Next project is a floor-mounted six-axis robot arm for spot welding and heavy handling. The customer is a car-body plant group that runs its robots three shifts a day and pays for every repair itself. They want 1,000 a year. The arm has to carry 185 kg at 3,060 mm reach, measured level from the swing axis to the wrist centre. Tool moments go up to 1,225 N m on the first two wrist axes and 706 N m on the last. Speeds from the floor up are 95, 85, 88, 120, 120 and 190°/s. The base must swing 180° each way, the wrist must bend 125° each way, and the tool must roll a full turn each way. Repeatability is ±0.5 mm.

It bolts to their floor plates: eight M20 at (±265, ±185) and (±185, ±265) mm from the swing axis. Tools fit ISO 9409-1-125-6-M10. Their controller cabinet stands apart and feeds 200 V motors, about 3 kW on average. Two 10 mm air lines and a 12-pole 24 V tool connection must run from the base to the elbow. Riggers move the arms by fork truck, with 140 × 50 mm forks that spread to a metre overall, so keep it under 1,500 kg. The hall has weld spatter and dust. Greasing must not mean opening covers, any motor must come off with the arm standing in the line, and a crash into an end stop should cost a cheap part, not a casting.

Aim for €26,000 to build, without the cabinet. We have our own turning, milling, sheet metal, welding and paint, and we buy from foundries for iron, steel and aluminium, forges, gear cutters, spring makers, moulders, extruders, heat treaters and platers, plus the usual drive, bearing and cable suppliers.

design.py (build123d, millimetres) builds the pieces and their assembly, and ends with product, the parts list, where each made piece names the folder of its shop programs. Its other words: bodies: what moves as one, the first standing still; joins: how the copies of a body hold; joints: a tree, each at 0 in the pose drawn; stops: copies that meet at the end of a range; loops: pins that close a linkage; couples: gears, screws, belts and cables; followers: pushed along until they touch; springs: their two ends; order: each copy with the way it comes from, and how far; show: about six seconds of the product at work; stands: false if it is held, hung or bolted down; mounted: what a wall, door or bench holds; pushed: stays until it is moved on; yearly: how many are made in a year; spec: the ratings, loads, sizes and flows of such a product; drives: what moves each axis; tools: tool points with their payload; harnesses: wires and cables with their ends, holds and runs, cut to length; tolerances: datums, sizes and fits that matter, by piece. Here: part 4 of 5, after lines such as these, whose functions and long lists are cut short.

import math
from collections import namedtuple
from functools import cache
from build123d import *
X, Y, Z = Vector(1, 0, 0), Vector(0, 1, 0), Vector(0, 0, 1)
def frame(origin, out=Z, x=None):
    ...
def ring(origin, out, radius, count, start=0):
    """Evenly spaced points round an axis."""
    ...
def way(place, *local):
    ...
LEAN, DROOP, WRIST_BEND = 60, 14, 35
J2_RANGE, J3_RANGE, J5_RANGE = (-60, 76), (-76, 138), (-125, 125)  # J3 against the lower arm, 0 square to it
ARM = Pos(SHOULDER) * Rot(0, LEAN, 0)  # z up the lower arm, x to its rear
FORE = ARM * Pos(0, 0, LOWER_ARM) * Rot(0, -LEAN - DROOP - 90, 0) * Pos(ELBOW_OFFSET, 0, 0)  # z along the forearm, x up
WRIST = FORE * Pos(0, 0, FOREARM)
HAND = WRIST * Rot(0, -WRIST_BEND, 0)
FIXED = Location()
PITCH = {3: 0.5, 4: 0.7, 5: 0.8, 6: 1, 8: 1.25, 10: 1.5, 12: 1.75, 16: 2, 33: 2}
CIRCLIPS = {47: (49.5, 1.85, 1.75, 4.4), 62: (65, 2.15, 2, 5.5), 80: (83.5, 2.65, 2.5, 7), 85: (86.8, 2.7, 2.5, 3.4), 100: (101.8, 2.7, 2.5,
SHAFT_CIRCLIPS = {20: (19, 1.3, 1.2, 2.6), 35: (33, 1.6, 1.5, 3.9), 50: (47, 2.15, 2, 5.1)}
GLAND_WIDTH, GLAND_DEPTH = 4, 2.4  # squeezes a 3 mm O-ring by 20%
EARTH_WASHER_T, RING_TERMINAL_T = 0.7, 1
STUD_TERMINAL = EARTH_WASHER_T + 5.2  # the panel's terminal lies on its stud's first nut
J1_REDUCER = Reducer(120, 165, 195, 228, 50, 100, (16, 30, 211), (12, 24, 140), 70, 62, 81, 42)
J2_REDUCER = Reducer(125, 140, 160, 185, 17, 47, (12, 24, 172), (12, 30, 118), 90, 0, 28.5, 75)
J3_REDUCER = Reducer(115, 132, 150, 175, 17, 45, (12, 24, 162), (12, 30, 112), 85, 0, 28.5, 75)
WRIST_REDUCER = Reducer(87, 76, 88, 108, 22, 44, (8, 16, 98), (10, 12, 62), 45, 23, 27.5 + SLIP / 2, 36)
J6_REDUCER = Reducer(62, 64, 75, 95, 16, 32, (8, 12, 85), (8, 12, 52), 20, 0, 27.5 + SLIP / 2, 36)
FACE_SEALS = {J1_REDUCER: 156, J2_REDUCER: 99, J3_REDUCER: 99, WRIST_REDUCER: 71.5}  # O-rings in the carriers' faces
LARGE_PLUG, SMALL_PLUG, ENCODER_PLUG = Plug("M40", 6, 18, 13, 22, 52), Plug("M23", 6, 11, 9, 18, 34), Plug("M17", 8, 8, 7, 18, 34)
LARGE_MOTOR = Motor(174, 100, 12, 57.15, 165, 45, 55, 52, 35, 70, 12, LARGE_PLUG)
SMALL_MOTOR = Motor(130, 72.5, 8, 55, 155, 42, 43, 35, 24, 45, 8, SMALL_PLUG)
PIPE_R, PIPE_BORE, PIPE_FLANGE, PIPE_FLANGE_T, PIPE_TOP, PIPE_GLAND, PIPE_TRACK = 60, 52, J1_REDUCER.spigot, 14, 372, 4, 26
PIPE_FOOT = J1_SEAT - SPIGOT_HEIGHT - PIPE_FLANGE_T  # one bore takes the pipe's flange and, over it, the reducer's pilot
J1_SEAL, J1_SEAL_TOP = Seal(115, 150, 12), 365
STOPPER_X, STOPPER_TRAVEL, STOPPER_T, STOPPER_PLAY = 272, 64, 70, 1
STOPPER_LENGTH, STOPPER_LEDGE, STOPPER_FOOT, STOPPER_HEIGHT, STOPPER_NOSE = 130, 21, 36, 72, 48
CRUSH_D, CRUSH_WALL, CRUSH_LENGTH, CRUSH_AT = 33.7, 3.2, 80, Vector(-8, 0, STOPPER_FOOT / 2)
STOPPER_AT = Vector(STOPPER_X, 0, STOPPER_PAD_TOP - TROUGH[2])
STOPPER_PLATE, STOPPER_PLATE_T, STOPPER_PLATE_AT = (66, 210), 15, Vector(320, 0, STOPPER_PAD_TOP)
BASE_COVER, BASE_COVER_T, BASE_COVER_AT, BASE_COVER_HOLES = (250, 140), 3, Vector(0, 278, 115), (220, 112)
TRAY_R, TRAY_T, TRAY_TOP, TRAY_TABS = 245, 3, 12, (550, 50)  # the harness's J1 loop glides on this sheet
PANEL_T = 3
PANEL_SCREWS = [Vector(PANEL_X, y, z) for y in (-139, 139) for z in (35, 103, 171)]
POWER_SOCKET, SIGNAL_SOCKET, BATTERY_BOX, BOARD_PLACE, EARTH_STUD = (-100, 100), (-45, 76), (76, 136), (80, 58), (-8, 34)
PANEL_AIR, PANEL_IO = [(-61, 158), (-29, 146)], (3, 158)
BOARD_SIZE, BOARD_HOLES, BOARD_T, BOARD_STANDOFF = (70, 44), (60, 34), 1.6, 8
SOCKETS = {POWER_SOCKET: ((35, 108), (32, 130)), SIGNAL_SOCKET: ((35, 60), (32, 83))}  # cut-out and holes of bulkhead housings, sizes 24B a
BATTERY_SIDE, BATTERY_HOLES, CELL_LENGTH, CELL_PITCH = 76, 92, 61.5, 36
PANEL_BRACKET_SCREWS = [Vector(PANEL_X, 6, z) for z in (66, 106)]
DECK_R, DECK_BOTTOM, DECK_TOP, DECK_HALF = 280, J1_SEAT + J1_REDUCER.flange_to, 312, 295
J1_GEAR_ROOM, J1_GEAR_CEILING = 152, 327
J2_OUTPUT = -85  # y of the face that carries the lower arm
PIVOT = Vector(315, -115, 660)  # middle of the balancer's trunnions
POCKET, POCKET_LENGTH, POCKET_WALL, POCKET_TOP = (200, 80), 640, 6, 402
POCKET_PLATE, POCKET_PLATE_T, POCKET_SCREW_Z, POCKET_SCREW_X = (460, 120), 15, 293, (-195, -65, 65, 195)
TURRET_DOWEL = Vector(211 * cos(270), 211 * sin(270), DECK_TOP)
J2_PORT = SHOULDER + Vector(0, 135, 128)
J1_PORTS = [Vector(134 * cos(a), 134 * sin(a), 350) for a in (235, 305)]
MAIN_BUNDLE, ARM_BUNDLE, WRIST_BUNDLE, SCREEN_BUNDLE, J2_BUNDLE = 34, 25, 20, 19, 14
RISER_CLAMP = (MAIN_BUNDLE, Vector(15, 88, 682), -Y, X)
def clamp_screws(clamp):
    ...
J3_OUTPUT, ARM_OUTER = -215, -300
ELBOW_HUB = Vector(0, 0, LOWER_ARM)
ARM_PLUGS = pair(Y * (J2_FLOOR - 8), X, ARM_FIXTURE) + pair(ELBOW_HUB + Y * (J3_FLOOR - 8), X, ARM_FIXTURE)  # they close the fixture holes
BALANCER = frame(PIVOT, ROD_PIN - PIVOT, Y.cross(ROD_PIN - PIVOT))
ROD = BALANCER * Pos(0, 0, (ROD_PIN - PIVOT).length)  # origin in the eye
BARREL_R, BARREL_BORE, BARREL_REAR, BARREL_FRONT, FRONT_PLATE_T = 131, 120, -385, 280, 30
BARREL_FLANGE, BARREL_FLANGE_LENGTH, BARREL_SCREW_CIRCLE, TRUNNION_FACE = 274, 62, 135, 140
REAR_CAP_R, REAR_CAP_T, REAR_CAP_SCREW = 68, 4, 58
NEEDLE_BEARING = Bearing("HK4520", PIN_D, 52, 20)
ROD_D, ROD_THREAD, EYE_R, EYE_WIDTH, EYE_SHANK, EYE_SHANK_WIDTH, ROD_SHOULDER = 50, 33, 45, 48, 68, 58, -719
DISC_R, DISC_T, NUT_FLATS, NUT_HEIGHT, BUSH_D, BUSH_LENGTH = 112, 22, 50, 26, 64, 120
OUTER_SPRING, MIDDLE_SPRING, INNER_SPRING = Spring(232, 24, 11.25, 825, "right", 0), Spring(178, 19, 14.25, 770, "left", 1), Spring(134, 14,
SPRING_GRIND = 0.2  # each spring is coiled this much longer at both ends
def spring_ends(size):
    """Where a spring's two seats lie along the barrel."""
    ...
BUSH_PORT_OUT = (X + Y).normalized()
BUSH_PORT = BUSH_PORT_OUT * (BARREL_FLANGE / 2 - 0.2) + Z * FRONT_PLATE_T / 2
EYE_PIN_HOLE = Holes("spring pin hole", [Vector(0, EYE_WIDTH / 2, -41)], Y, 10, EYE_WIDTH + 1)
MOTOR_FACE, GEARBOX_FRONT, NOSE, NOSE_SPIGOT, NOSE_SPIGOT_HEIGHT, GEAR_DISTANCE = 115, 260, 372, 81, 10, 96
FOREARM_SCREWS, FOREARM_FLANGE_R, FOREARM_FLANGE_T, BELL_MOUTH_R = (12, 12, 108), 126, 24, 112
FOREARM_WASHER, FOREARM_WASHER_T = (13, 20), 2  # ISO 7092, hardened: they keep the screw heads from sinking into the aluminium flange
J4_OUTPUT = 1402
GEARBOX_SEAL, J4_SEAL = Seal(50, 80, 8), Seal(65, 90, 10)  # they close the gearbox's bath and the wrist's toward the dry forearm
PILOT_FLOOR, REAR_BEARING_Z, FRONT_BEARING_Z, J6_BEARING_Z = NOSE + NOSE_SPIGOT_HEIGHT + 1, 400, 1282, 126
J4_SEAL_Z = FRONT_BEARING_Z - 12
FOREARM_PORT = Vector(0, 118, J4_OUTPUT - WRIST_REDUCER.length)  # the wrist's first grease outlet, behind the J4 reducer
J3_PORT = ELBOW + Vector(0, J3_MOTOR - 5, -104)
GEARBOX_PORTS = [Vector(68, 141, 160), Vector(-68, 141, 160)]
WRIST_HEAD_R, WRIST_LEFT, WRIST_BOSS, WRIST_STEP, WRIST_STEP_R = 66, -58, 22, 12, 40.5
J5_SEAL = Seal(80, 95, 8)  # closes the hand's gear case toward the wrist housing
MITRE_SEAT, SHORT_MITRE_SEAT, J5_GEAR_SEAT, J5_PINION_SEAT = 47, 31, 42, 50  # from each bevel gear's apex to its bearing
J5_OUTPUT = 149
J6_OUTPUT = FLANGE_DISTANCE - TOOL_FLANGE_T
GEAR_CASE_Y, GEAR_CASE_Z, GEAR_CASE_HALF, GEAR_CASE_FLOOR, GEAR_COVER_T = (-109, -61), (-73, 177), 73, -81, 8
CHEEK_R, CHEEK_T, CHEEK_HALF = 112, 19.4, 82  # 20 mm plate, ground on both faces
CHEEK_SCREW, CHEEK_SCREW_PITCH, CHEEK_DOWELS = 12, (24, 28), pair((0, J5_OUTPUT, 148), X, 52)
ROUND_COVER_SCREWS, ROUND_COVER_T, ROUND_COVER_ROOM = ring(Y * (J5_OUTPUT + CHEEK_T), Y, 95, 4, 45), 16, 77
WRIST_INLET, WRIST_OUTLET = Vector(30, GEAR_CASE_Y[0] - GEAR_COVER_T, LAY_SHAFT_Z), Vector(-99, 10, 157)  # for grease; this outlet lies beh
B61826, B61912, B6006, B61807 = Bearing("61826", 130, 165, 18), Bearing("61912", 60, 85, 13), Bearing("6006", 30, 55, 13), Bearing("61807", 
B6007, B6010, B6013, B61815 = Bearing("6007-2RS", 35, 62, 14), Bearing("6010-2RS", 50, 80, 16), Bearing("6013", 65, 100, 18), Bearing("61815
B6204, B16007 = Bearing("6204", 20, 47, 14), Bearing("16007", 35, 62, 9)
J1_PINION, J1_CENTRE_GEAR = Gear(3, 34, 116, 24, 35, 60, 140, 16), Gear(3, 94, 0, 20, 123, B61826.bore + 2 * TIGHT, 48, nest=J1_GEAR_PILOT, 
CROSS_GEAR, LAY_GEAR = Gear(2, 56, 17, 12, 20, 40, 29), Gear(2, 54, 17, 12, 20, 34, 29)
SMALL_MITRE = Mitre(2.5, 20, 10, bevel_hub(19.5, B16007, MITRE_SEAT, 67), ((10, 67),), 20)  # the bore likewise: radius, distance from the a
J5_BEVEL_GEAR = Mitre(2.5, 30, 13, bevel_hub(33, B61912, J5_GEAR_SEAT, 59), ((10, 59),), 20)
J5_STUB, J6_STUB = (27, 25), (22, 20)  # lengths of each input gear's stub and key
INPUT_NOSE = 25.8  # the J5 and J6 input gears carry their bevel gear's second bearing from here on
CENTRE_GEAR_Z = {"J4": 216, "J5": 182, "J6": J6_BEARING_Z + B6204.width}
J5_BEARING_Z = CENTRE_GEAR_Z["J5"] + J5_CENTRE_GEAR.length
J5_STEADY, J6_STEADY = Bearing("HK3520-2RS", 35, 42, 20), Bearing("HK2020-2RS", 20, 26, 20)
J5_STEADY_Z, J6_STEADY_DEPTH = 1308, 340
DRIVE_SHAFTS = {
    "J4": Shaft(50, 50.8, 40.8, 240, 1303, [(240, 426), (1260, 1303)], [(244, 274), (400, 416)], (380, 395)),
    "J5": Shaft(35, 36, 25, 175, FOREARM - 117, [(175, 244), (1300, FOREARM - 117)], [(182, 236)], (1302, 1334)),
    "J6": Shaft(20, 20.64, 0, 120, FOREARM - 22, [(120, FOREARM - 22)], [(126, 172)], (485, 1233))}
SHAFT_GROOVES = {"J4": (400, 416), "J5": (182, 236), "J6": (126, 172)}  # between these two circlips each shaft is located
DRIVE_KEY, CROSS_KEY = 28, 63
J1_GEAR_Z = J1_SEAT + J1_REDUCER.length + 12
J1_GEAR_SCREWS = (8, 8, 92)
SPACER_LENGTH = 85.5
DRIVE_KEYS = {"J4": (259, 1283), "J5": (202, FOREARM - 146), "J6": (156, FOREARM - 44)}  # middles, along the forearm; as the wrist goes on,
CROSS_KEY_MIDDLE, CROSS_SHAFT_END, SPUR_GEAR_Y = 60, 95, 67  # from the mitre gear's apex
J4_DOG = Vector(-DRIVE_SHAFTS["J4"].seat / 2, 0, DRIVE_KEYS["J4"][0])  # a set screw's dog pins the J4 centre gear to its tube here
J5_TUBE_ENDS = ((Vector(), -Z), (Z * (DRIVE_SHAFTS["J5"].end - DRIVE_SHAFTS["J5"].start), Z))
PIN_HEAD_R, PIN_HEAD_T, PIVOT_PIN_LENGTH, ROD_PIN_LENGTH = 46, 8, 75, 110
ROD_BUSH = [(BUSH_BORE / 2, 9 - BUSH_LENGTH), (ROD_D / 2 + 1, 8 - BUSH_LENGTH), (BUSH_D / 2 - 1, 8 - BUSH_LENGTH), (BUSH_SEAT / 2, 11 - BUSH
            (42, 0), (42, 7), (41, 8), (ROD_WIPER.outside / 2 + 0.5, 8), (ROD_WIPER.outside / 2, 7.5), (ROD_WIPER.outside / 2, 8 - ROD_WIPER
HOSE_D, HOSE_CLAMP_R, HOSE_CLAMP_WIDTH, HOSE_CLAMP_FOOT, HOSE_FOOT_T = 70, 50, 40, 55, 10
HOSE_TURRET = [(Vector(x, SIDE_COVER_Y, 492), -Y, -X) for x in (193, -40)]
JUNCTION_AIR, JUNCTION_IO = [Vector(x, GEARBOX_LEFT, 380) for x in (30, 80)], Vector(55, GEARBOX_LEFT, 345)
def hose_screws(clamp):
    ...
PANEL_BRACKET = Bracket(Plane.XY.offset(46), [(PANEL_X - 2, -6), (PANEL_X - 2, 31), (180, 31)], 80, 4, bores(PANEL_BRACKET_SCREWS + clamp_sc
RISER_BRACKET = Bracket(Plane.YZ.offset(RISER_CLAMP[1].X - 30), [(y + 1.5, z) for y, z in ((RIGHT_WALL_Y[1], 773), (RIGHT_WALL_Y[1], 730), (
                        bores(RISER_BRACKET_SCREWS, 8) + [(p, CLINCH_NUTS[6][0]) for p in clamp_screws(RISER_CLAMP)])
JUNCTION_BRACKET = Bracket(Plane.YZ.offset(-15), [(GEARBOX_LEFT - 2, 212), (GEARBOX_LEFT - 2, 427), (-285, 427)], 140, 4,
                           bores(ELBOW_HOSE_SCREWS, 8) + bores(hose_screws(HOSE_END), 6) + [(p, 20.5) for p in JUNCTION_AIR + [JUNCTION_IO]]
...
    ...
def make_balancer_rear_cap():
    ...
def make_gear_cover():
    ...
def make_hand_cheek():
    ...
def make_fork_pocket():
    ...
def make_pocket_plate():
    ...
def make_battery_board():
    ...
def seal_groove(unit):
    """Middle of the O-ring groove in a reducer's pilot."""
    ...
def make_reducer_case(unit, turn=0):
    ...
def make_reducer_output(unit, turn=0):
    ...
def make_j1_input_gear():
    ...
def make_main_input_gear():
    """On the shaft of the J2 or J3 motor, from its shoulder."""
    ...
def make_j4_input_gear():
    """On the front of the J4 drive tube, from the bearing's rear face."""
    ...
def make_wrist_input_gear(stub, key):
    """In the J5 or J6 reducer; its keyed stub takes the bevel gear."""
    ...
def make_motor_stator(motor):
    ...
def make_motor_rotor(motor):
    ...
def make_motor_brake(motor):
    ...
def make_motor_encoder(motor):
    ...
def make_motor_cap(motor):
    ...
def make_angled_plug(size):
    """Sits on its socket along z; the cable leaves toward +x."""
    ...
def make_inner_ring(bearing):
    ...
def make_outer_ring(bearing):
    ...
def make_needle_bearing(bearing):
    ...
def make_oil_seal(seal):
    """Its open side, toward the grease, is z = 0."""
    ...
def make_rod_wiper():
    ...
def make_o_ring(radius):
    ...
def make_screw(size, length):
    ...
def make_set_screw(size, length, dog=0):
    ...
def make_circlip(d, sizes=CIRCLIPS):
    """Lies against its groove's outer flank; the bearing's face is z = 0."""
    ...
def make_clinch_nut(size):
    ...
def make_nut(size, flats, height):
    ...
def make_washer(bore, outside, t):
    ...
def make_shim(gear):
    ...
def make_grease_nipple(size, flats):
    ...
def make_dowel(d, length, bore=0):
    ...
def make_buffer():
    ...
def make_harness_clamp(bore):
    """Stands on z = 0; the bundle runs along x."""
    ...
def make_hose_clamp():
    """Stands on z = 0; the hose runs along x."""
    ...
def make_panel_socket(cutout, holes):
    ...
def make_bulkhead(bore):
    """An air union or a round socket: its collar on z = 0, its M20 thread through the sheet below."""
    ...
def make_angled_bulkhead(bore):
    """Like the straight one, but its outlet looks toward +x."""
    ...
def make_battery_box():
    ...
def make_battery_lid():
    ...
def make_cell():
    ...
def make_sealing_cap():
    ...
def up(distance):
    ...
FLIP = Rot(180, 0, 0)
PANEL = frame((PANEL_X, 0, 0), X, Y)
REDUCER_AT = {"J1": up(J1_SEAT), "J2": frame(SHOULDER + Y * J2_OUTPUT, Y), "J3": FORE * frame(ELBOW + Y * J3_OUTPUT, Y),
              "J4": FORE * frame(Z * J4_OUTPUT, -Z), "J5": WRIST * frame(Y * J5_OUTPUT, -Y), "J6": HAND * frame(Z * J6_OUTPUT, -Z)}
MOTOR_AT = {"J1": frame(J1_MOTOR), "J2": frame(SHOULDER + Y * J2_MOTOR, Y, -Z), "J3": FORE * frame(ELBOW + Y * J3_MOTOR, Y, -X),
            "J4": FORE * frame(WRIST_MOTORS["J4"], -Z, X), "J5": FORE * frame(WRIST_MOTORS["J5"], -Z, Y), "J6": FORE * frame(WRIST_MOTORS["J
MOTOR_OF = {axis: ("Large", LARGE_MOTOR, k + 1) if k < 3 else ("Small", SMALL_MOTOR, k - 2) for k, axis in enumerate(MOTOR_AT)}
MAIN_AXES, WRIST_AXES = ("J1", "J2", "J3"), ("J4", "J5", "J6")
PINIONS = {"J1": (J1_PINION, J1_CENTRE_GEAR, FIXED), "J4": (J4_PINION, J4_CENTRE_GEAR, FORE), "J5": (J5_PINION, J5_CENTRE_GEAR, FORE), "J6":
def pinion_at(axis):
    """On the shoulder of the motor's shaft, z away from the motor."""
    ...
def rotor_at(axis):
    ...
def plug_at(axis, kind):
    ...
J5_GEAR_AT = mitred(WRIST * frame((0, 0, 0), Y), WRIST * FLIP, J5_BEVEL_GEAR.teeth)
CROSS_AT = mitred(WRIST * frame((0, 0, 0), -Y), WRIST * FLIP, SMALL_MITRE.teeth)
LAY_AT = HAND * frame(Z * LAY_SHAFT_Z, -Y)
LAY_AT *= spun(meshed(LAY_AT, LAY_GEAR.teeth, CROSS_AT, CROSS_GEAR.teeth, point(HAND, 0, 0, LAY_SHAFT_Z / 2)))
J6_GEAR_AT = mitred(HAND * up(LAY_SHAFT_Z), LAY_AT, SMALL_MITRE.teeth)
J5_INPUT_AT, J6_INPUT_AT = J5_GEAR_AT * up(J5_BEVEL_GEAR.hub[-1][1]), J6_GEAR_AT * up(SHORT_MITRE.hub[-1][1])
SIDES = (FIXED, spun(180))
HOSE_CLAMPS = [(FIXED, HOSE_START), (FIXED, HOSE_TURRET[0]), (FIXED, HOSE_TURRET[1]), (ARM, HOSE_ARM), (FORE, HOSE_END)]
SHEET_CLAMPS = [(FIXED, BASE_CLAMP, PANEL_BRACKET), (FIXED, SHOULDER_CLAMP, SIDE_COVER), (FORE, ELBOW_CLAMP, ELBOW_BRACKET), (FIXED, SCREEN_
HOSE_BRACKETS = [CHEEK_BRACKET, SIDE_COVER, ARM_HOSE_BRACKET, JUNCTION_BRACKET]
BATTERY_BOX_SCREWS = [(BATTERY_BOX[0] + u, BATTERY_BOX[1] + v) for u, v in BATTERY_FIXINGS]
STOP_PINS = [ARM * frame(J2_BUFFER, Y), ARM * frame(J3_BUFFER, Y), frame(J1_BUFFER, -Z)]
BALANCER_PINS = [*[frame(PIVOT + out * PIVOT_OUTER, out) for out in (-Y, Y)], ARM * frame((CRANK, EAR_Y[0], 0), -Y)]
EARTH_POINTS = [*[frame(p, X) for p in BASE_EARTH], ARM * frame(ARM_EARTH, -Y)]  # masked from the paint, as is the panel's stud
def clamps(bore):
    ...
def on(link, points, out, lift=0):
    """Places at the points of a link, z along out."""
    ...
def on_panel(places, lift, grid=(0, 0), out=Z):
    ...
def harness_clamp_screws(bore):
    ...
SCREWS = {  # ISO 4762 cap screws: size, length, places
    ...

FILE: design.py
    "J2 clamp screw": (6, 40, harness_clamp_screws(J2_BUNDLE)),
    "Screen clamp screw": (6, 50, harness_clamp_screws(SCREEN_BUNDLE)),
    "Hose clamp screw": (6, 20, [p for link, clamp in HOSE_CLAMPS[:1] + HOSE_CLAMPS[2:] for p in on(link, hose_screws(clamp), clamp[1], HOSE_FOOT_T)]),
    "Cheek clamp screw": (6, 25, on(FIXED, hose_screws(HOSE_TURRET[0]), -Y, HOSE_FOOT_T)),
    "Panel screw": (6, 14, on(FIXED, PANEL_SCREWS, X, PANEL_T)),
    "Panel bracket screw": (6, 16, on(FIXED, PANEL_BRACKET_SCREWS, X, PANEL_T + EARTH_WASHER_T)),
    "Earth stud": (6, 20, on_panel([EARTH_STUD], PANEL_T)),
    "Earth screw": (6, 12, [place * up(EARTH_WASHER_T + RING_TERMINAL_T) for place in EARTH_POINTS]),
    "Socket screw": (4, 12, [p for place, (_, holes) in SOCKETS.items() for p in on_panel([place], PANEL_T + 4, holes)]),
    "Battery box screw": (4, 12, on_panel(BATTERY_BOX_SCREWS, PANEL_T + 3)),
    "Battery lid screw": (4, 16, on_panel([BATTERY_BOX], PANEL_T + 9, (BATTERY_HOLES, 0))),
    "Board screw": (3, 6, on_panel([BOARD_PLACE], PANEL_T - BOARD_STANDOFF - BOARD_T, BOARD_HOLES, -Z)),
}
NUTS = {  # size, across flats, height, places
    "Clamp nut": (6, 10, 5.2, [p for link, clamp, sheet in SHEET_CLAMPS for p in on(link, clamp_screws(clamp), -clamp[2], sheet.t)]),
    "Hose clamp nut": (6, 10, 5.2, [p for (link, clamp), sheet in zip(HOSE_CLAMPS[1:], HOSE_BRACKETS) for p in on(link, hose_screws(clamp), -clamp[1], sheet.t)]),
    "Panel nut": (6, 10, 5.2, on(FIXED, PANEL_BRACKET_SCREWS, -X, PANEL_BRACKET.t) + on_panel([EARTH_STUD], -EARTH_WASHER_T, out=-Z)),
    "Earth nut": (6, 10, 5.2, on_panel([EARTH_STUD], -STUD_TERMINAL - RING_TERMINAL_T, out=-Z)),
    "Socket nut": (4, 7, 3.2, [p for place, (_, holes) in SOCKETS.items() for p in on_panel([place], 0, holes, -Z)] + on_panel(BATTERY_BOX_SCREWS, 0, out=-Z)),
    "Bulkhead nut": (20, 24, 5, on_panel([*PANEL_AIR, PANEL_IO], 0, out=-Z) + on(FORE, JUNCTION_AIR + [JUNCTION_IO], -Y, JUNCTION_BRACKET.t)),
    "Rod nut": (ROD_THREAD, NUT_FLATS, NUT_HEIGHT, [ROD * up(ROD_SHOULDER - DISC_T) * FLIP]),
}
BEARINGS = {  # size, places, the body of the inner ring, of the outer ring
    "J1 gear bearing": (B61826, [up(J1_GEAR_CEILING)], "J1 input", "turret"),
    "J4 rear bearing": (B6010, [FORE * up(REAR_BEARING_Z)], "J4 shaft", "elbow"),
    "J4 front bearing": (B6013, [FORE * up(FRONT_BEARING_Z)], "J4 shaft", "elbow"),
    "J5 rear bearing": (B6007, [FORE * up(J5_BEARING_Z)], "J5 shaft", "J4 shaft"),
    "J6 rear bearing": (B6204, [FORE * up(J6_BEARING_Z)], "J6 shaft", "elbow"),
    "J5 pinion bearing": (B61912, [WRIST * FLIP * up(J5_PINION_SEAT + k * (SPACER_LENGTH + B61912.width)) for k in (0, 1)], "J5 shaft", "wrist"),
    "J5 gear bearing": (B61912, [J5_GEAR_AT * up(J5_GEAR_SEAT)], "J5 input", "wrist"),
    "J5 input bearing": (B6006, [J5_INPUT_AT * up(INPUT_NOSE)], "J5 input", "hand"),
    "J6 front bearing": (B61807, [WRIST * FLIP * up(MITRE_SEAT + k * B61807.width) for k in (0, 1)], "J6 shaft", "J5 shaft"),
    "Cross shaft bearing": (B16007, [CROSS_AT * up(MITRE_SEAT + k * B16007.width) for k in (0, 1)], "cross shaft", "wrist"),
    "Lay shaft bearing": (B16007, [LAY_AT * up(MITRE_SEAT + k * B16007.width) for k in (0, 1)], "lay shaft", "hand"),
    "J6 gear bearing": (B16007, [J6_GEAR_AT * up(SHORT_MITRE_SEAT)], "J6 input", "hand"),
    "J6 input bearing": (B6006, [J6_INPUT_AT * up(INPUT_NOSE)], "J6 input", "flange"),
    "Hand support bearing": (B61815, [WRIST * frame(Y * (WRIST_LEFT - WRIST_STEP), -Y)], "wrist", "hand"),
}
SHAFTS = {"J4": "J4 drive tube-1", "J5": "J5 drive tube-1", "J6": "J6 drive shaft-1"}


def before(name):
    """On a bearing's near face, looking away from it."""
    return BEARINGS[name][1][0] * FLIP


def behind(name):
    """On the far face of a bearing, or of a pair."""
    return BEARINGS[name][1][-1] * up(BEARINGS[name][0].width)


RETAINERS = {  # circlips: size, its table, the copies that have the grooves, places
    "J4 circlip": (80, CIRCLIPS, ["Forearm-1"], [before("J4 rear bearing")]),
    "J4 front circlip": (100, CIRCLIPS, ["Forearm-1"], [behind("J4 front bearing")]),
    "J5 circlip": (62, CIRCLIPS, ["J4 centre gear-1"], [before("J5 rear bearing")]),
    "J6 circlip": (47, CIRCLIPS, ["Elbow casing-1"], [before("J6 rear bearing")]),
    "J5 gear circlip": (85, CIRCLIPS, ["Wrist housing-1"], [behind("J5 gear bearing")]),
    "Mitre circlip": (62, CIRCLIPS, ["Wrist housing-1", "Hand housing-1", "Hand housing-1"], [behind(f"{name} bearing") for name in ("Cross shaft", "Lay shaft", "J6 gear")]),
    **{f"{axis} shaft circlip": (DRIVE_SHAFTS[axis].seat, SHAFT_CIRCLIPS, [shaft] * 2, [FORE * frame(Z * z, out) for z, out in zip(SHAFT_GROOVES[axis], (-Z, Z))])
       for axis, shaft in SHAFTS.items()},
}
O_RINGS = {  # radius, places
    "Centre pipe O-ring": (PIPE_FLANGE - GLAND_DEPTH / 2, [up(PIPE_FOOT + PIPE_GLAND + GLAND_WIDTH / 2)]),
    "J1 carrier O-ring": (FACE_SEALS[J1_REDUCER], [REDUCER_AT["J1"] * up(GLAND_DEPTH / 2)]),
    "Arm O-ring": (FACE_SEALS[J2_REDUCER], [REDUCER_AT[axis] * up(GLAND_DEPTH / 2) for axis in ("J2", "J3")]),
    "Wrist carrier O-ring": (FACE_SEALS[WRIST_REDUCER], [REDUCER_AT[axis] * up(GLAND_DEPTH / 2) for axis in ("J4", "J5")]),
    "Forearm O-ring": (NOSE_SPIGOT + GLAND_WIDTH / 2, [FORE * up(NOSE + GLAND_DEPTH / 2)]),
    "Round cover O-ring": (ROUND_COVER_ROOM + GLAND_WIDTH / 2, [HAND * frame(Y * (J5_OUTPUT + CHEEK_T + GLAND_DEPTH / 2), Y)]),
    "J1 reducer O-ring": (J1_REDUCER.pilot - GLAND_DEPTH / 2, [REDUCER_AT["J1"] * up(seal_groove(J1_REDUCER))]),
    "J2 reducer O-ring": (J2_REDUCER.pilot - GLAND_DEPTH / 2, [REDUCER_AT["J2"] * up(seal_groove(J2_REDUCER))]),
    "J3 reducer O-ring": (J3_REDUCER.pilot - GLAND_DEPTH / 2, [REDUCER_AT["J3"] * up(seal_groove(J3_REDUCER))]),
    "Wrist reducer O-ring": (WRIST_REDUCER.pilot - GLAND_DEPTH / 2, [REDUCER_AT[axis] * up(seal_groove(WRIST_REDUCER)) for axis in ("J4", "J5")]),
    "J6 reducer O-ring": (J6_REDUCER.pilot - GLAND_DEPTH / 2, [REDUCER_AT["J6"] * up(seal_groove(J6_REDUCER))]),
    "Large motor O-ring": (LARGE_MOTOR.spigot + 4, [MOTOR_AT[axis] * up(GLAND_DEPTH / 2) for axis in MAIN_AXES]),
    "Small motor O-ring": (SMALL_MOTOR.spigot + 4, [MOTOR_AT[axis] * up(GLAND_DEPTH / 2) for axis in WRIST_AXES]),
}


def copies(piece, places):
    return [place * piece for place in places]


def screws(name):
    return copies(make_screw(*SCREWS[name][:2]), SCREWS[name][2])


def nuts(name):
    return copies(make_nut(*NUTS[name][:3]), NUTS[name][3])


def inner_rings(name):
    return copies(make_inner_ring(BEARINGS[name][0]), BEARINGS[name][1])

def outer_rings(name):
    return copies(make_outer_ring(BEARINGS[name][0]), BEARINGS[name][1])


def o_rings(name):
    return copies(make_o_ring(O_RINGS[name][0]), O_RINGS[name][1])


def circlips(name):
    return copies(make_circlip(*RETAINERS[name][:2]), RETAINERS[name][3])


def harness_clamps(bore):
    return copies(make_harness_clamp(bore), [link * frame(*clamp[1:]) for link, clamp in clamps(bore)])


if __name__ == "__main__":
    large, small = ([MOTOR_AT[axis] for axis in axes] for axes in (MAIN_AXES, WRIST_AXES))
    assembly = Compound(children=[
        FIXED * make_base(),  # Base-1
        up(PIPE_FOOT) * make_centre_pipe(),  # Centre pipe-1
        frame(BASE_COVER_AT, Y) * make_base_cover(),  # Base cover-1
        up(TRAY_TOP - TRAY_T) * make_harness_tray(),  # Harness tray-1
        PANEL * make_connector_panel(),  # Connector panel-1
        FIXED * make_panel_bracket(),  # Panel bracket-1
        Pos(STOPPER_PLATE_AT) * make_stopper_plate(),  # Stopper plate-1
        Pos(STOPPER_AT) * make_j1_stopper(),  # J1 stopper-1
        *copies(make_crush_tube(), [frame(STOPPER_AT + CRUSH_AT + out * STOPPER_LENGTH / 2, out) for out in (Y, -Y)]),  # Crush tube
        *copies(make_washer(6.4, 11, EARTH_WASHER_T), EARTH_POINTS + on_panel([EARTH_STUD], 0, out=-Z) + on(FIXED, PANEL_BRACKET_SCREWS, X, PANEL_T)),  # Earth washer
        *copies(make_clinch_nut(4), on_panel([BATTERY_BOX], 0, (BATTERY_HOLES, 0), -Z)),  # Clinch nut
        *copies(make_panel_socket(*SOCKETS[POWER_SOCKET]), on_panel([POWER_SOCKET], PANEL_T)),  # Power socket
        *copies(make_panel_socket(*SOCKETS[SIGNAL_SOCKET]), on_panel([SIGNAL_SOCKET], PANEL_T)),  # Signal socket
        *copies(make_bulkhead(10), on_panel(PANEL_AIR, PANEL_T)),  # Air union
        *copies(make_bulkhead(14), on_panel([PANEL_IO], PANEL_T)),  # Tool signal socket
        *copies(make_angled_bulkhead(10), [FORE * frame(p, Y, Z) for p in JUNCTION_AIR]),  # Angled air union
        *copies(make_angled_bulkhead(14), on(FORE, [JUNCTION_IO], Y)),  # Angled signal socket
        *copies(make_battery_box(), on_panel([BATTERY_BOX], PANEL_T)),  # Battery box
        *copies(make_battery_lid(), on_panel([BATTERY_BOX], PANEL_T + 3)),  # Battery lid
        *copies(make_cell(), on_panel([BATTERY_BOX], PANEL_T + 3 - CELL_LENGTH, (CELL_PITCH, CELL_PITCH))),  # Cell
        *copies(make_washer(3, 4.2, BOARD_STANDOFF), on_panel([BOARD_PLACE], PANEL_T, BOARD_HOLES, -Z)),  # Board standoff
        *copies(make_battery_board(), on_panel([BOARD_PLACE], PANEL_T - BOARD_STANDOFF, out=-Z)),  # Battery board
        REDUCER_AT["J1"] * make_reducer_output(J1_REDUCER),  # J1 reducer carrier-1
        REDUCER_AT["J1"] * make_reducer_case(J1_REDUCER),  # J1 reducer case-1
        up(J1_GEAR_Z) * make_j1_input_gear(),  # J1 input gear-1
        up(J1_GEAR_Z) * make_j1_centre_gear(),  # J1 centre gear-1
        pinion_at("J1") * make_j1_pinion(),  # J1 pinion-1
        FIXED * make_turret(),  # Turret-1
        up(J1_SEAL_TOP - J1_SEAL.width) * make_oil_seal(J1_SEAL),  # J1 oil seal-1
        *copies(make_dowel(10, 50, 6), [Pos(TURRET_DOWEL.X, TURRET_DOWEL.Y, DECK_BOTTOM - 18), *on(ROD, EYE_PIN_HOLE.points, -Y, -1)]),  # Spring pin
        *copies(make_pocket_plate(), [side * frame((0, -DECK_HALF, POCKET_SCREW_Z), -Y) for side in SIDES]),  # Pocket plate
        *copies(make_fork_pocket(), [side * Pos(0, -DECK_HALF - POCKET_PLATE_T - POCKET[0] / 2, POCKET_TOP - POCKET[1] / 2) for side in SIDES]),  # Fork pocket
        FIXED * make_side_cover(),  # Side cover-1
        FIXED * make_cheek_bracket(),  # Cheek bracket-1
        FIXED * make_riser_bracket(),  # Riser bracket-1
        *copies(make_clinch_nut(6), on(FIXED, clamp_screws(RISER_CLAMP), Y, RISER_BRACKET.t)),  # Riser nut
        REDUCER_AT["J2"] * make_reducer_case(J2_REDUCER),  # J2 reducer case-1
        ARM * frame(Y * J2_OUTPUT, Y) * make_reducer_output(J2_REDUCER),  # J2 reducer carrier-1
        pinion_at("J2") * make_main_input_gear(),  # J2 input gear-1
        ARM * make_lower_arm(),  # Lower arm-1
        *copies(make_stop_pin(), STOP_PINS),  # Stop pin
        *copies(make_buffer(), STOP_PINS),  # Stop buffer
        ARM * make_arm_cover(),  # Arm cover-1
        ARM * make_arm_strap(),  # Arm strap-1
        ARM * make_arm_hose_bracket(),  # Arm hose bracket-1
        BALANCER * make_balancer_barrel(),  # Balancer barrel-1
        BALANCER * up(BARREL_FRONT) * make_balancer_front_plate(),  # Balancer front plate-1
        BALANCER * up(BARREL_REAR - REAR_CAP_T) * make_balancer_rear_cap(),  # Balancer rear cap-1
        BALANCER * up(BARREL_FRONT + FRONT_PLATE_T) * make_rod_bush(),  # Rod bush-1
        BALANCER * up(BARREL_FRONT + FRONT_PLATE_T + ROD_BUSH[-1][1]) * make_rod_wiper(),  # Rod wiper-1
        BALANCER * up(spring_ends(OUTER_SPRING)[0] - SPRING_GRIND) * make_outer_spring(),  # Outer spring-1
        BALANCER * up(spring_ends(MIDDLE_SPRING)[0] - SPRING_GRIND) * make_middle_spring(),  # Middle spring-1
        BALANCER * up(spring_ends(INNER_SPRING)[0] - SPRING_GRIND) * make_inner_spring(),  # Inner spring-1
        ROD * make_balancer_rod(),  # Balancer rod-1
        ROD * make_rod_eye(),  # Rod eye-1
        ROD * up(ROD_SHOULDER) * make_spring_disc(),  # Spring disc-1
        ROD * up(ROD_SHOULDER) * make_spring_guide(),  # Spring guide-1
        *copies(make_needle_bearing(NEEDLE_BEARING), [BALANCER * frame(out * TRUNNION_FACE, -out) for out in (-Y, Y)] + [ROD * frame(out * 2, out) for out in (-Y, Y)]),  # Needle bearing
        *copies(make_pivot_pin(), BALANCER_PINS[:2]),  # Pivot pin
        BALANCER_PINS[2] * make_rod_pin(),  # Rod pin-1
        *copies(make_grease_nipple(10, 11), [place * up(PIN_HEAD_T) for place in BALANCER_PINS] + on(BALANCER * up(BARREL_FRONT), [BUSH_PORT], BUSH_PORT_OUT)),  # Balancer nipple
        REDUCER_AT["J3"] * make_reducer_case(J3_REDUCER),  # J3 reducer case-1
        ARM * frame(ELBOW_HUB + Y * J3_OUTPUT, Y) * make_reducer_output(J3_REDUCER),  # J3 reducer carrier-1
        pinion_at("J3") * make_main_input_gear(),  # J3 input gear-1
        FORE * make_elbow_casing(),  # Elbow casing-1
        FORE * up(MOTOR_FACE + 1) * make_sealing_cap(),  # Sealing cap-1
        FORE * up(PILOT_FLOOR + 1) * make_oil_seal(GEARBOX_SEAL),  # Gearbox oil seal-1
        FORE * frame(Z * (J4_SEAL_Z + J4_SEAL.width), -Z) * make_oil_seal(J4_SEAL),  # J4 oil seal-1
        HAND * frame(Y * (GEAR_CASE_Y[1] - J5_SEAL.width), Y) * make_oil_seal(J5_SEAL),  # J5 oil seal-1
        *copies(make_set_screw(10, 10), on(ARM, ARM_PLUGS, -Y) + on(FORE, [FOREARM_PORT], Y, -1)),  # Screw plug
        FORE * make_elbow_bracket(),  # Elbow bracket-1
        FORE * make_junction_bracket(),  # Junction bracket-1
        FORE * make_forearm(),  # Forearm-1
        pinion_at("J4") * make_j4_pinion(),  # J4 pinion-1
        pinion_at("J5") * make_j5_pinion(),  # J5 pinion-1
        pinion_at("J6") * make_j6_pinion(),  # J6 pinion-1
        FORE * up(CENTRE_GEAR_Z["J4"]) * make_j4_centre_gear(),  # J4 centre gear-1
        FORE * up(CENTRE_GEAR_Z["J5"]) * make_j5_centre_gear(),  # J5 centre gear-1
        FORE * up(CENTRE_GEAR_Z["J6"]) * make_j6_centre_gear(),  # J6 centre gear-1
        FORE * frame(J4_DOG - X * 9, -X) * make_set_screw(6, 12, 3),  # Gear set screw-1
        FORE * up(DRIVE_SHAFTS["J4"].start) * make_j4_drive_tube(),  # J4 drive tube-1
        FORE * up(DRIVE_SHAFTS["J5"].start) * make_j5_drive_tube(),  # J5 drive tube-1
        FORE * up(DRIVE_SHAFTS["J6"].start) * make_j6_drive_shaft(),  # J6 drive shaft-1
        FORE * up(J5_STEADY_Z) * make_needle_bearing(J5_STEADY),  # J5 steady bearing-1
        *copies(make_needle_bearing(J6_STEADY), [FORE * up(DRIVE_SHAFTS["J5"].start) * frame(end - out * J6_STEADY_DEPTH, out) for end, out in J5_TUBE_ENDS]),  # J6 steady bearing
        *copies(make_key(50, DRIVE_KEY), [FORE * key_place(50, z) for z in DRIVE_KEYS["J4"]]),  # J4 key
        *copies(make_key(35, DRIVE_KEY), [FORE * key_place(35, z) for z in DRIVE_KEYS["J5"]]),  # J5 key
        *copies(make_key(20, DRIVE_KEY), [FORE * key_place(20, z) for z in DRIVE_KEYS["J6"]]),  # J6 key
        *copies(make_reducer_case(WRIST_REDUCER), [REDUCER_AT["J4"], REDUCER_AT["J5"]]),  # Wrist reducer case
        *copies(make_reducer_output(WRIST_REDUCER), [REDUCER_AT["J4"], HAND * frame(Y * J5_OUTPUT, -Y)]),  # Wrist reducer carrier
        FORE * up(FRONT_BEARING_Z) * make_j4_input_gear(),  # J4 input gear-1
        FORE * up(J4_OUTPUT) * make_wrist_adapter(),  # Wrist adapter-1
        WRIST * make_wrist_housing(),  # Wrist housing-1
        WRIST * FLIP * make_j5_bevel_pinion(),  # J5 bevel pinion-1
        *copies(make_bearing_spacer(), [place * up(B61912.width) for place in BEARINGS["J5 pinion bearing"][1]]),  # Bearing spacer
        J5_GEAR_AT * make_j5_bevel_gear(),  # J5 bevel gear-1
        J5_INPUT_AT * make_wrist_input_gear(*J5_STUB),  # J5 input gear-1
        *copies(make_mitre_gear(), [WRIST * FLIP, CROSS_AT, LAY_AT]),  # Mitre gear
        *copies(make_cross_shaft(), [CROSS_AT, LAY_AT]),  # Cross shaft
        *copies(make_key(20, CROSS_KEY), [place * key_place(20, CROSS_KEY_MIDDLE) for place in (CROSS_AT, LAY_AT)]),  # Cross shaft key
        CROSS_AT * up(SPUR_GEAR_Y) * make_cross_gear(),  # Cross gear-1
        LAY_AT * up(SPUR_GEAR_Y) * make_lay_gear(),  # Lay gear-1
        J6_GEAR_AT * make_short_mitre_gear(),  # Short mitre gear-1
        J6_INPUT_AT * make_wrist_input_gear(*J6_STUB),  # J6 input gear-1
        *copies(make_shim(J5_BEVEL_GEAR), map(before, ("J5 pinion bearing", "J5 gear bearing"))),  # Bevel shim
        *copies(make_shim(SMALL_MITRE), map(before, ("J6 front bearing", "Cross shaft bearing", "Lay shaft bearing", "J6 gear bearing"))),  # Mitre shim
        HAND * make_hand_housing(),  # Hand housing-1
        HAND * make_hand_cheek(),  # Hand cheek-1
        *copies(make_dowel(8, 24), on(HAND, CHEEK_DOWELS, Y, -11)),  # Cheek dowel
        HAND * frame(Y * (J5_OUTPUT + CHEEK_T), Y) * make_round_cover(),  # Round cover-1
        HAND * make_gear_cover(),  # Gear cover-1
        REDUCER_AT["J6"] * make_reducer_case(J6_REDUCER, 15),  # J6 reducer case-1
        REDUCER_AT["J6"] * make_reducer_output(J6_REDUCER, 15),  # J6 reducer carrier-1
        HAND * up(J6_OUTPUT) * make_tool_flange(),  # Tool flange-1
        *copies(make_motor_stator(LARGE_MOTOR), large),  # Large motor stator
        *copies(make_motor_rotor(LARGE_MOTOR), map(rotor_at, MAIN_AXES)),  # Large motor rotor
        *copies(make_motor_brake(LARGE_MOTOR), large),  # Large motor brake
        *copies(make_motor_encoder(LARGE_MOTOR), large),  # Large motor encoder
        *copies(make_motor_cap(LARGE_MOTOR), large),  # Large motor cap
        *copies(make_motor_stator(SMALL_MOTOR), small),  # Small motor stator
        *copies(make_motor_rotor(SMALL_MOTOR), map(rotor_at, WRIST_AXES)),  # Small motor rotor
        *copies(make_motor_brake(SMALL_MOTOR), small),  # Small motor brake
        *copies(make_motor_encoder(SMALL_MOTOR), small),  # Small motor encoder
        *copies(make_motor_cap(SMALL_MOTOR), small),  # Small motor cap
        *copies(make_angled_plug(LARGE_PLUG), [plug_at(axis, 0) for axis in MAIN_AXES]),  # Large motor power plug
        *copies(make_angled_plug(SMALL_PLUG), [plug_at(axis, 0) for axis in WRIST_AXES]),  # Small motor power plug
        *copies(make_angled_plug(ENCODER_PLUG), [plug_at(axis, 1) for axis in MOTOR_AT]),  # Encoder plug
        pinion_at("J1") * up(J1_PINION.length - J1_PINION.recess) * make_washer(13.5, 44, 4),  # J1 end washer-1
        *copies(make_washer(9, 28, 3), [p * up(-3) for name in ("J4 draw bolt", "J5 draw bolt", "J6 draw bolt", "Cross shaft screw") for p in SCREWS[name][2]]),  # End washer
        *copies(make_washer(*FOREARM_WASHER, FOREARM_WASHER_T), [p * up(-FOREARM_WASHER_T) for p in SCREWS["Forearm screw"][2]]),  # Forearm washer
        *copies(make_grease_nipple(6, 9), on(FIXED, J1_PORTS[:1], Z) + on(FIXED, [J2_PORT], Y) + on(FORE, [J3_PORT, GEARBOX_PORTS[0]], Y) + on(HAND, [WRIST_INLET], -Y)),  # Grease nipple
        *copies(make_hose_clamp(), [link * frame(*clamp) for link, clamp in HOSE_CLAMPS]),  # Hose clamp
        *harness_clamps(MAIN_BUNDLE),  # Main harness clamp
        *harness_clamps(ARM_BUNDLE),  # Arm harness clamp
        *harness_clamps(WRIST_BUNDLE),  # Wrist harness clamp
        *harness_clamps(J2_BUNDLE),  # J2 harness clamp
        *harness_clamps(SCREEN_BUNDLE),  # Screen clamp
        *inner_rings("J1 gear bearing"),  # J1 gear bearing inner ring
        *outer_rings("J1 gear bearing"),  # J1 gear bearing outer ring
        *inner_rings("J4 rear bearing"),  # J4 rear bearing inner ring
        *outer_rings("J4 rear bearing"),  # J4 rear bearing outer ring
        *inner_rings("J4 front bearing"),  # J4 front bearing inner ring
        *outer_rings("J4 front bearing"),  # J4 front bearing outer ring
        *inner_rings("J5 rear bearing"),  # J5 rear bearing inner ring
        *outer_rings("J5 rear bearing"),  # J5 rear bearing outer ring
        *inner_rings("J6 rear bearing"),  # J6 rear bearing inner ring
        *outer_rings("J6 rear bearing"),  # J6 rear bearing outer ring
        *inner_rings("J5 pinion bearing"),  # J5 pinion bearing inner ring
        *outer_rings("J5 pinion bearing"),  # J5 pinion bearing outer ring
        *inner_rings("J5 gear bearing"),  # J5 gear bearing inner ring
        *outer_rings("J5 gear bearing"),  # J5 gear bearing outer ring
        *inner_rings("J6 front bearing"),  # J6 front bearing inner ring
        *outer_rings("J6 front bearing"),  # J6 front bearing outer ring
        *inner_rings("Cross shaft bearing"),  # Cross shaft bearing inner ring
        *outer_rings("Cross shaft bearing"),  # Cross shaft bearing outer ring
        *inner_rings("Lay shaft bearing"),  # Lay shaft bearing inner ring
        *outer_rings("Lay shaft bearing"),  # Lay shaft bearing outer ring
        *inner_rings("J6 gear bearing"),  # J6 gear bearing inner ring
        *outer_rings("J6 gear bearing"),  # J6 gear bearing outer ring
        *inner_rings("J5 input bearing"),  # J5 input bearing inner ring
        *outer_rings("J5 input bearing"),  # J5 input bearing outer ring
        *inner_rings("J6 input bearing"),  # J6 input bearing inner ring
        *outer_rings("J6 input bearing"),  # J6 input bearing outer ring
        *inner_rings("Hand support bearing"),  # Hand support bearing inner ring
        *outer_rings("Hand support bearing"),  # Hand support bearing outer ring
        *circlips("J4 circlip"),  # J4 circlip
        *circlips("J4 front circlip"),  # J4 front circlip
        *circlips("J5 circlip"),  # J5 circlip
        *circlips("J6 circlip"),  # J6 circlip
        *circlips("J5 gear circlip"),  # J5 gear circlip
        *circlips("Mitre circlip"),  # Mitre circlip
        *circlips("J4 shaft circlip"),  # J4 shaft circlip
        *circlips("J5 shaft circlip"),  # J5 shaft circlip
        *circlips("J6 shaft circlip"),  # J6 shaft circlip
        *o_rings("Centre pipe O-ring"),  # Centre pipe O-ring
        *o_rings("J1 carrier O-ring"),  # J1 carrier O-ring
        *o_rings("Arm O-ring"),  # Arm O-ring
        *o_rings("Wrist carrier O-ring"),  # Wrist carrier O-ring
        *o_rings("Forearm O-ring"),  # Forearm O-ring
        *o_rings("Round cover O-ring"),  # Round cover O-ring
        *o_rings("J1 reducer O-ring"),  # J1 reducer O-ring
        *o_rings("J2 reducer O-ring"),  # J2 reducer O-ring
        *o_rings("J3 reducer O-ring"),  # J3 reducer O-ring
        *o_rings("Wrist reducer O-ring"),  # Wrist reducer O-ring
        *o_rings("J6 reducer O-ring"),  # J6 reducer O-ring
        *o_rings("Large motor O-ring"),  # Large motor O-ring
        *o_rings("Small motor O-ring"),  # Small motor O-ring
        *screws("J1 carrier screw"),  # J1 carrier screw
        *screws("J1 gear screw"),  # J1 gear screw
        *screws("Turret screw"),  # Turret screw
        *screws("Pinion room screw"),  # Pinion room screw
        *screws("J2 case screw"),  # J2 case screw
        *screws("J2 output screw"),  # J2 output screw
        *screws("J3 case screw"),  # J3 case screw
        *screws("J3 output screw"),  # J3 output screw
        *screws("Forearm screw"),  # Forearm screw
        *screws("J4 case screw"),  # J4 case screw
        *screws("J4 output screw"),  # J4 output screw
        *screws("Wrist screw"),  # Wrist screw
        *screws("J5 case screw"),  # J5 case screw
        *screws("J5 output screw"),  # J5 output screw
        *screws("Cheek screw"),  # Cheek screw
        *screws("J6 case screw"),  # J6 case screw
        *screws("Tool flange screw"),  # Tool flange screw
        *screws("Round cover screw"),  # Round cover screw
        *screws("Gear cover screw"),  # Gear cover screw
        *screws("Cross shaft screw"),  # Cross shaft screw
        *screws("Large motor screw"),  # Large motor screw
        *screws("Small motor screw"),  # Small motor screw
        *screws("J1 draw bolt"),  # J1 draw bolt
        *screws("Input gear draw bolt"),  # Input gear draw bolt
        *screws("J4 draw bolt"),  # J4 draw bolt
        *screws("J5 draw bolt"),  # J5 draw bolt
        *screws("J6 draw bolt"),  # J6 draw bolt
        *screws("Pivot pin screw"),  # Pivot pin screw
        *screws("Rod pin screw"),  # Rod pin screw
        *screws("Front plate screw"),  # Front plate screw
        *screws("Rear cap screw"),  # Rear cap screw
        *screws("Stopper screw"),  # Stopper screw
        *screws("Base cover screw"),  # Base cover screw
        *screws("Tray screw"),  # Tray screw
        *screws("J1 drain bolt"),  # J1 drain bolt
        *screws("Pocket screw"),  # Pocket screw
        *screws("Seal bolt"),  # Seal bolt
        *screws("Wrist seal bolt"),  # Wrist seal bolt
        *screws("Turret bracket screw"),  # Turret bracket screw
        *screws("Arm cover screw"),  # Arm cover screw
        *screws("Arm bracket screw"),  # Arm bracket screw
        *screws("Elbow bracket screw"),  # Elbow bracket screw
        *screws("Main clamp screw"),  # Main clamp screw
        *screws("Arm clamp screw"),  # Arm clamp screw
        *screws("Wrist clamp screw"),  # Wrist clamp screw
        *screws("J2 clamp screw"),  # J2 clamp screw
        *screws("Screen clamp screw"),  # Screen clamp screw
        *screws("Hose clamp screw"),  # Hose clamp screw
        *screws("Cheek clamp screw"),  # Cheek clamp screw
        *screws("Panel screw"),  # Panel screw
        *screws("Panel bracket screw"),  # Panel bracket screw
        *screws("Earth stud"),  # Earth stud
        *screws("Earth screw"),  # Earth screw
        *screws("Socket screw"),  # Socket screw
        *screws("Battery box screw"),  # Battery box screw
        *screws("Battery lid screw"),  # Battery lid screw
        *screws("Board screw"),  # Board screw
        *nuts("Clamp nut"),  # Clamp nut
        *nuts("Hose clamp nut"),  # Hose clamp nut
        *nuts("Panel nut"),  # Panel nut
        *nuts("Earth nut"),  # Earth nut
        *nuts("Socket nut"),  # Socket nut
        *nuts("Bulkhead nut"),  # Bulkhead nut
        *nuts("Rod nut"),  # Rod nut
    ])


# ================================================================ the product
YELLOW, BLACK = "#f0cf0a paint", "#1c1c1e paint"
IRON, GEAR_STEEL, SHAFT_STEEL, SHEET_STEEL, PLATE_STEEL = "ductile iron", "case-hardening steel 16MnCr5", "alloy steel 42CrMo4", "mild steel S235", "structural steel S355"
SPRINGS = {"Outer spring": OUTER_SPRING, "Middle spring": MIDDLE_SPRING, "Inner spring": INNER_SPRING}
J1_RATIO, J2_RATIO, J3_RATIO, WRIST_RATIO, J6_RATIO = 66, 211, 201, 63, 59  # of the reducers alone


def made(material, finish, *names):
    return {name: {"folder": name.lower().replace(" ", "_"), "material": material, "finish": finish} for name in names}


def bought(name, material, finish, grams=None, **more):
    return {"bought": name, "material": material, "finish": finish, **({"grams": grams} if grams else {}), **more}


def thread(size, start, end, male=False, pitch=None):
    return {"male": male, "d": size, "pitch": pitch or PITCH[size], "from": Vector(start), "to": Vector(end)}


def tapped(pattern, start, end, turn=0):
    return [thread(pattern[0], p + Z * start, p + Z * end) for p in ring((0, 0, 0), Z, pattern[2], pattern[1], turn)]


def reducer_pieces(name, unit, title, kg, inputs, turn=0):
    """Case, carrier and input gears of one cycloidal reducer."""
    on_case = tapped(unit.case_screws, unit.flange_from, unit.flange_to) if unit is J1_REDUCER else []
    on_carrier = [] if on_case else tapped(unit.output_screws, 0, 2.5 * unit.output_screws[0], turn)
    return {f"{name} reducer case": bought(title, "steel", "blackened steel", 300 * kg, threads=on_case),
            f"{name} reducer carrier": bought(title, "steel", "blackened steel", 670 * kg, threads=on_carrier),
            **{f"{axis} input gear": bought(title, "steel", "steel", threads=tapped(J1_GEAR_SCREWS, 0, -10) if on_case else []) for axis in inputs}}


def motor_pieces(size, motor, title, kg):
    return {f"{size} motor stator": bought(title, "steel", BLACK, 560 * kg),
            f"{size} motor rotor": bought(title, "steel", "steel", 260 * kg, threads=[thread(motor.draw_bolt, Z * -motor.shaft_length, Z * (28 - motor.shaft_length))]),
            f"{size} motor brake": bought(title, "steel", BLACK, 160 * kg),
            f"{size} motor encoder": bought(title, "aluminium", "aluminium", 12 * kg),
            f"{size} motor cap": bought(title, "PBT-GF30", "#c4161c plastic", 8 * kg)}


def n(name, *numbers):
    """Copies of a piece: those with these numbers, or all that its table lists."""
    table = SCREWS.get(name) or NUTS.get(name) or O_RINGS.get(name) or RETAINERS.get(name)
    return [f"{name}-{k}" for k in numbers or range(1, 1 + (len(table[-1]) if table else 1))]


def every(*names):
    return [copy for name in names for copy in n(name)]


def rings(name, *numbers, sides=("inner", "outer")):
    return [copy for side in sides for copy in n(f"{name} {side} ring", *(numbers or range(1, 1 + len(BEARINGS[name][1]))))]


def motor_copies(axis, *parts):
    size, _, k = MOTOR_OF[axis]
    return [f"{size} motor {part}-{k}" for part in parts]


def motor_plugs(axis):
    """Each plug, and the part that has its socket."""
    return dict(zip([*motor_copies(axis, "power plug"), f"Encoder plug-{axis[1]}"], motor_copies(axis, "stator", "cap")))


def motor_fixings(axis):
    size, _, k = MOTOR_OF[axis]
    count = 4 if size == "Large" else 3
    return n(f"{size} motor screw", *range(count * (k - 1) + 1, count * k + 1))


def motor_at_rest(*axes):
    return [copy for axis in axes for copy in motor_copies(axis, "stator", "brake", "encoder", "cap", "O-ring") + motor_fixings(axis) + list(motor_plugs(axis))]


FOREARM_WASHERS = n("Forearm washer", *range(1, 1 + FOREARM_SCREWS[1]))
ON_ROTOR = {"J1": every("J1 pinion", "J1 end washer", "J1 draw bolt"), "J2": ["J2 input gear-1", "Input gear draw bolt-1"], "J3": ["J3 input gear-1", "Input gear draw bolt-2"],
            **{axis: [f"{axis} pinion-1", f"End washer-{k}", f"{axis} draw bolt-1"] for k, axis in enumerate(WRIST_AXES, 1)}}
BODIES = {
    "base": ["Base-1"],
    "turret": every("Turret", "J1 reducer case", "J1 reducer O-ring", "J1 oil seal", "Spring pin", "Turret screw", "Pinion room screw", "J2 reducer case", "J2 reducer O-ring", "J2 case screw",
                    "Side cover", "Cheek bracket", "Turret bracket screw", "Pocket screw", "Pivot pin screw", "J2 harness clamp", "J2 clamp screw", "Cheek clamp screw")
    + motor_at_rest("J1", "J2") + n("Stop buffer", 3) + n("Stop pin", 3) + n("Balancer nipple", 1, 2)
    + n("Pocket plate", 1, 2) + n("Fork pocket", 1, 2) + n("Pivot pin", 1, 2) + n("Grease nipple", 1, 2) + n("Seal bolt", 1) + n("Main harness clamp", 2, 3) + n("Main clamp screw", 3, 4, 5, 6)
    + n("Riser bracket") + n("Riser nut", 1, 2)
    + n("Arm harness clamp", 1) + n("Arm clamp screw", 1, 2) + n("Clamp nut", 3, 4) + n("Hose clamp", 1, 2, 3) + n("Hose clamp screw", 1, 2, 3, 4) + n("Hose clamp nut", 1, 2, 3, 4),
    "lower arm": every("Lower arm", "J2 reducer carrier", "J2 output screw", "J3 reducer carrier", "J3 output screw", "Rod pin", "Rod pin screw", "Arm cover", "Arm strap",
                       "Arm cover screw", "Arm hose bracket", "Arm bracket screw") + n("Stop buffer", 1, 2) + n("Stop pin", 1, 2) + n("Seal bolt", 2, 3) + n("Arm harness clamp", 2, 3)
    + n("Arm clamp screw", 3, 4, 5, 6) + n("Hose clamp", 4) + n("Hose clamp screw", 5, 6) + n("Hose clamp nut", 5, 6) + n("Arm O-ring") + n("Screw plug", 1, 2, 3, 4)
    + n("Balancer nipple", 3) + n("Earth screw", 3) + n("Earth washer", 3),

    "elbow": every("Elbow casing", "J3 reducer case", "J3 reducer O-ring", "J3 case screw", "Sealing cap", "Forearm", "Forearm screw", "Wrist reducer case", "J4 case screw", "Elbow bracket",
                   "Junction bracket", "Elbow bracket screw", "Wrist harness clamp", "Wrist clamp screw") + motor_at_rest("J3", *WRIST_AXES) + n("Wrist reducer O-ring", 1)
    + n("Grease nipple", 3, 4) + n("Seal bolt", 4) + n("Arm harness clamp", 4, 5) + n("Arm clamp screw", 7, 8, 9, 10) + n("Clamp nut", 5, 6) + n("Hose clamp", 5)
    + n("Hose clamp screw", 7, 8) + n("Hose clamp nut", 7, 8) + n("Angled air union", 1, 2) + n("Angled signal socket", 1) + n("Bulkhead nut", 4, 5, 6)
    + every("Gearbox oil seal", "J4 oil seal", "Forearm O-ring") + n("Screw plug", 5) + FOREARM_WASHERS,
    "wrist": every("Wrist housing", "Wrist reducer carrier", "Wrist adapter", "J4 output screw", "Wrist screw", "J5 case screw") + n("Wrist reducer case", 2)
    + n("Wrist reducer O-ring", 2) + n("Wrist carrier O-ring", 1) + n("Bearing spacer", 1, 2),
    "hand": every("Hand housing", "Hand cheek", "Cheek screw", "J5 output screw", "Round cover", "Round cover screw", "Gear cover", "Gear cover screw", "Wrist seal bolt", "J6 reducer case",
                  "J6 reducer O-ring", "J6 case screw", "J5 oil seal", "Round cover O-ring") + n("Wrist reducer carrier", 2) + n("Wrist carrier O-ring", 2)
    + n("Cheek dowel", 1, 2) + n("Grease nipple", 5),
    "flange": every("Tool flange", "J6 reducer carrier", "Tool flange screw"),
    "balancer": every("Balancer barrel", "Balancer front plate", "Front plate screw", "Balancer rear cap", "Rear cap screw", "Rod bush", "Rod wiper", *SPRINGS)
    + n("Needle bearing", 1, 2) + n("Seal bolt", 5) + n("Balancer nipple", 4),
    "balancer rod": every("Balancer rod", "Rod eye", "Spring disc", "Spring guide", "Rod nut") + n("Needle bearing", 3, 4) + n("Spring pin", 2),
    "J1 stopper": n("J1 stopper") + n("Crush tube", 1, 2),
    "J1 input": every("J1 centre gear", "J1 input gear", "J1 gear screw"),
    "J4 shaft": every("J4 drive tube", "J4 centre gear", "J4 input gear", "Gear set screw", "J5 steady bearing") + n("J4 key", 1, 2),
    "J5 input": every("J5 bevel gear", "J5 input gear") + n("Bevel shim", 2),
    "J5 shaft": every("J5 drive tube", "J5 centre gear", "J5 bevel pinion", "Bevel shim") + n("J5 key", 1, 2) + n("J6 steady bearing", 1, 2),
    "J6 input": every("Short mitre gear", "J6 input gear") + n("Mitre shim", 4),
    "lay shaft": ["Cross shaft-2", "Cross shaft key-2", "Mitre gear-3", "Mitre shim-3", "Lay gear-1", "End washer-5", "Cross shaft screw-2"],
    "cross shaft": ["Cross shaft-1", "Cross shaft key-1", "Mitre gear-2", "Mitre shim-2", "Cross gear-1", "End washer-4", "Cross shaft screw-1"],
    "J6 shaft": every("J6 drive shaft", "J6 centre gear", "Mitre gear", "Mitre shim") + n("J6 key", 1, 2),
    **{f"{axis} rotor": motor_copies(axis, "rotor") + parts for axis, parts in ON_ROTOR.items()},
}
for bearing_name, (_, _, inner_body, outer_body) in BEARINGS.items():
    BODIES[inner_body] += rings(bearing_name, sides=["inner"])
    BODIES[outer_body] += rings(bearing_name, sides=["outer"])
IN_GROOVES = [pairing for name, (_, _, grooved, _) in RETAINERS.items() for pairing in zip(n(name), grooved)]
for members in BODIES.values():
    members += [circlip for circlip, grooved in IN_GROOVES if grooved in members]


def hinge(name, on_body, place, moves=None, **more):
    return {"name": name, "type": "hinge", "on": on_body, "moves": moves or name, "at": place.position, "axis": way(place, Z), **more}


def travel(limits, pose):
    return [limit - pose for limit in limits]


JOINTS = [
    hinge("J1", "base", up(DECK_BOTTOM), "turret", range=[-180, 180]),
    hinge("J2", "turret", REDUCER_AT["J2"] * FLIP, "lower arm", range=travel(J2_RANGE, -LEAN)),
    hinge("J3", "lower arm", REDUCER_AT["J3"], "elbow", range=travel(J3_RANGE, -LEAN - DROOP), after={"J2": LEAN}),  # the lower arm first rises off the balancer
    hinge("J4", "elbow", FORE * up(J4_OUTPUT), "wrist", range=[-360, 360]),
    hinge("J5", "wrist", REDUCER_AT["J5"] * FLIP, "hand", range=travel(J5_RANGE, -WRIST_BEND)),
    hinge("J6", "hand", HAND * up(J6_OUTPUT), "flange", range=[-360, 360]),
    hinge("balancer", "turret", frame(PIVOT, Y)),
    {**hinge("balancer rod", "balancer", BALANCER * up(BARREL_FRONT)), "type": "slide"},
    {**hinge("J1 stopper", "base", frame(STOPPER_AT + Z * STOPPER_LEDGE / 2, Y), range=[-STOPPER_TRAVEL, STOPPER_TRAVEL]), "type": "slide"},
    hinge("J1 input", "turret", up(J1_GEAR_CEILING)),
    hinge("J4 shaft", "elbow", FORE * up(FRONT_BEARING_Z)),
    hinge("J5 input", "wrist", J5_GEAR_AT * up(50)),
    hinge("J5 shaft", "wrist", WRIST * up(-56)),
    hinge("J6 input", "hand", J6_GEAR_AT * up(37)),
    hinge("lay shaft", "hand", LAY_AT * up(56)),
    hinge("cross shaft", "wrist", CROSS_AT * up(56)),
    hinge("J6 shaft", "elbow", FORE * up(J6_BEARING_Z + B6204.width / 2)),
    *[hinge(f"{axis} rotor", "turret" if axis in ("J1", "J2") else "elbow", pinion_at(axis) * up(-40)) for axis in MOTOR_AT],
]


def geared(follows, drive, ratio, follower, driver, **more):
    return {"follows": follows, "drive": drive, "ratio": ratio, "between": [follower, driver], **more}


# The wrist is a differential: the J5 motor also turns with J4, and the J6 motor with J4 and J5. Each couple follows its own axis only
COUPLES = [
    geared("J1 input", "J1", -J1_RATIO, "J1 input gear-1", "J1 reducer carrier-1", unit=True),
    geared("J1 rotor", "J1 input", J1_CENTRE_GEAR.teeth / J1_PINION.teeth, "J1 pinion-1", "J1 centre gear-1"),
    geared("J2 rotor", "J2", J2_RATIO, "J2 input gear-1", "J2 reducer carrier-1", unit=True),
    geared("J3 rotor", "J3", J3_RATIO, "J3 input gear-1", "J3 reducer carrier-1", unit=True),
    geared("J4 shaft", "J4", WRIST_RATIO, "J4 input gear-1", "Wrist reducer carrier-1", unit=True),
    geared("J5 input", "J5", WRIST_RATIO, "J5 input gear-1", "Wrist reducer carrier-2", unit=True),
    geared("J5 shaft", "J5 input", 1, "J5 bevel pinion-1", "J5 bevel gear-1"),
    geared("J6 input", "J6", J6_RATIO, "J6 input gear-1", "J6 reducer carrier-1", unit=True),
    geared("lay shaft", "J6 input", -1, "Mitre gear-3", "Short mitre gear-1"),
    geared("cross shaft", "lay shaft", -LAY_GEAR.teeth / CROSS_GEAR.teeth, "Cross gear-1", "Lay gear-1"),
    geared("J6 shaft", "cross shaft", 1, "Mitre gear-1", "Mitre gear-2"),
    *[geared(f"{axis} rotor", f"{axis} shaft", -PINIONS[axis][1].teeth / PINIONS[axis][0].teeth, f"{axis} pinion-1", f"{axis} centre gear-1") for axis in WRIST_AXES],
]
JOURNALS = {  # what each ball bearing's inner ring is pressed on; its outer ring slides into the housing
    "J1 gear bearing": "J1 centre gear-1", "J4 rear bearing": "J4 drive tube-1", "J4 front bearing": "J4 input gear-1", "J5 rear bearing": "J5 drive tube-1",
    "J6 rear bearing": "J6 drive shaft-1", "J5 pinion bearing": "J5 bevel pinion-1", "J5 gear bearing": "J5 bevel gear-1", "J5 input bearing": "J5 input gear-1",
    "J6 front bearing": "Mitre gear-1", "Cross shaft bearing": "Mitre gear-2", "Lay shaft bearing": "Mitre gear-3", "J6 gear bearing": "Short mitre gear-1",
    "J6 input bearing": "J6 input gear-1", "Hand support bearing": "Wrist housing-1"}
PRESSED_INTO = {
    "Base-1": n("Centre pipe"), "Connector panel-1": n("Board standoff", 1, 2, 3, 4) + n("Clinch nut", 1, 2), "Turret-1": every("J1 oil seal", "Spring pin") + n("Stop pin", 3),
    "Lower arm-1": n("Stop pin", 1, 2), "Balancer barrel-1": n("Needle bearing", 1, 2), "Balancer front plate-1": n("Rod bush"), "Rod bush-1": n("Rod wiper"),
    "Rod eye-1": n("Needle bearing", 3, 4) + n("Spring pin", 2), "Elbow casing-1": n("Sealing cap"), "Forearm-1": every("Gearbox oil seal", "J4 oil seal"),
    "J4 input gear-1": n("J5 steady bearing"), "J5 drive tube-1": n("J6 steady bearing", 1, 2), "Hand housing-1": n("Cheek dowel", 1, 2) + n("J5 oil seal")}
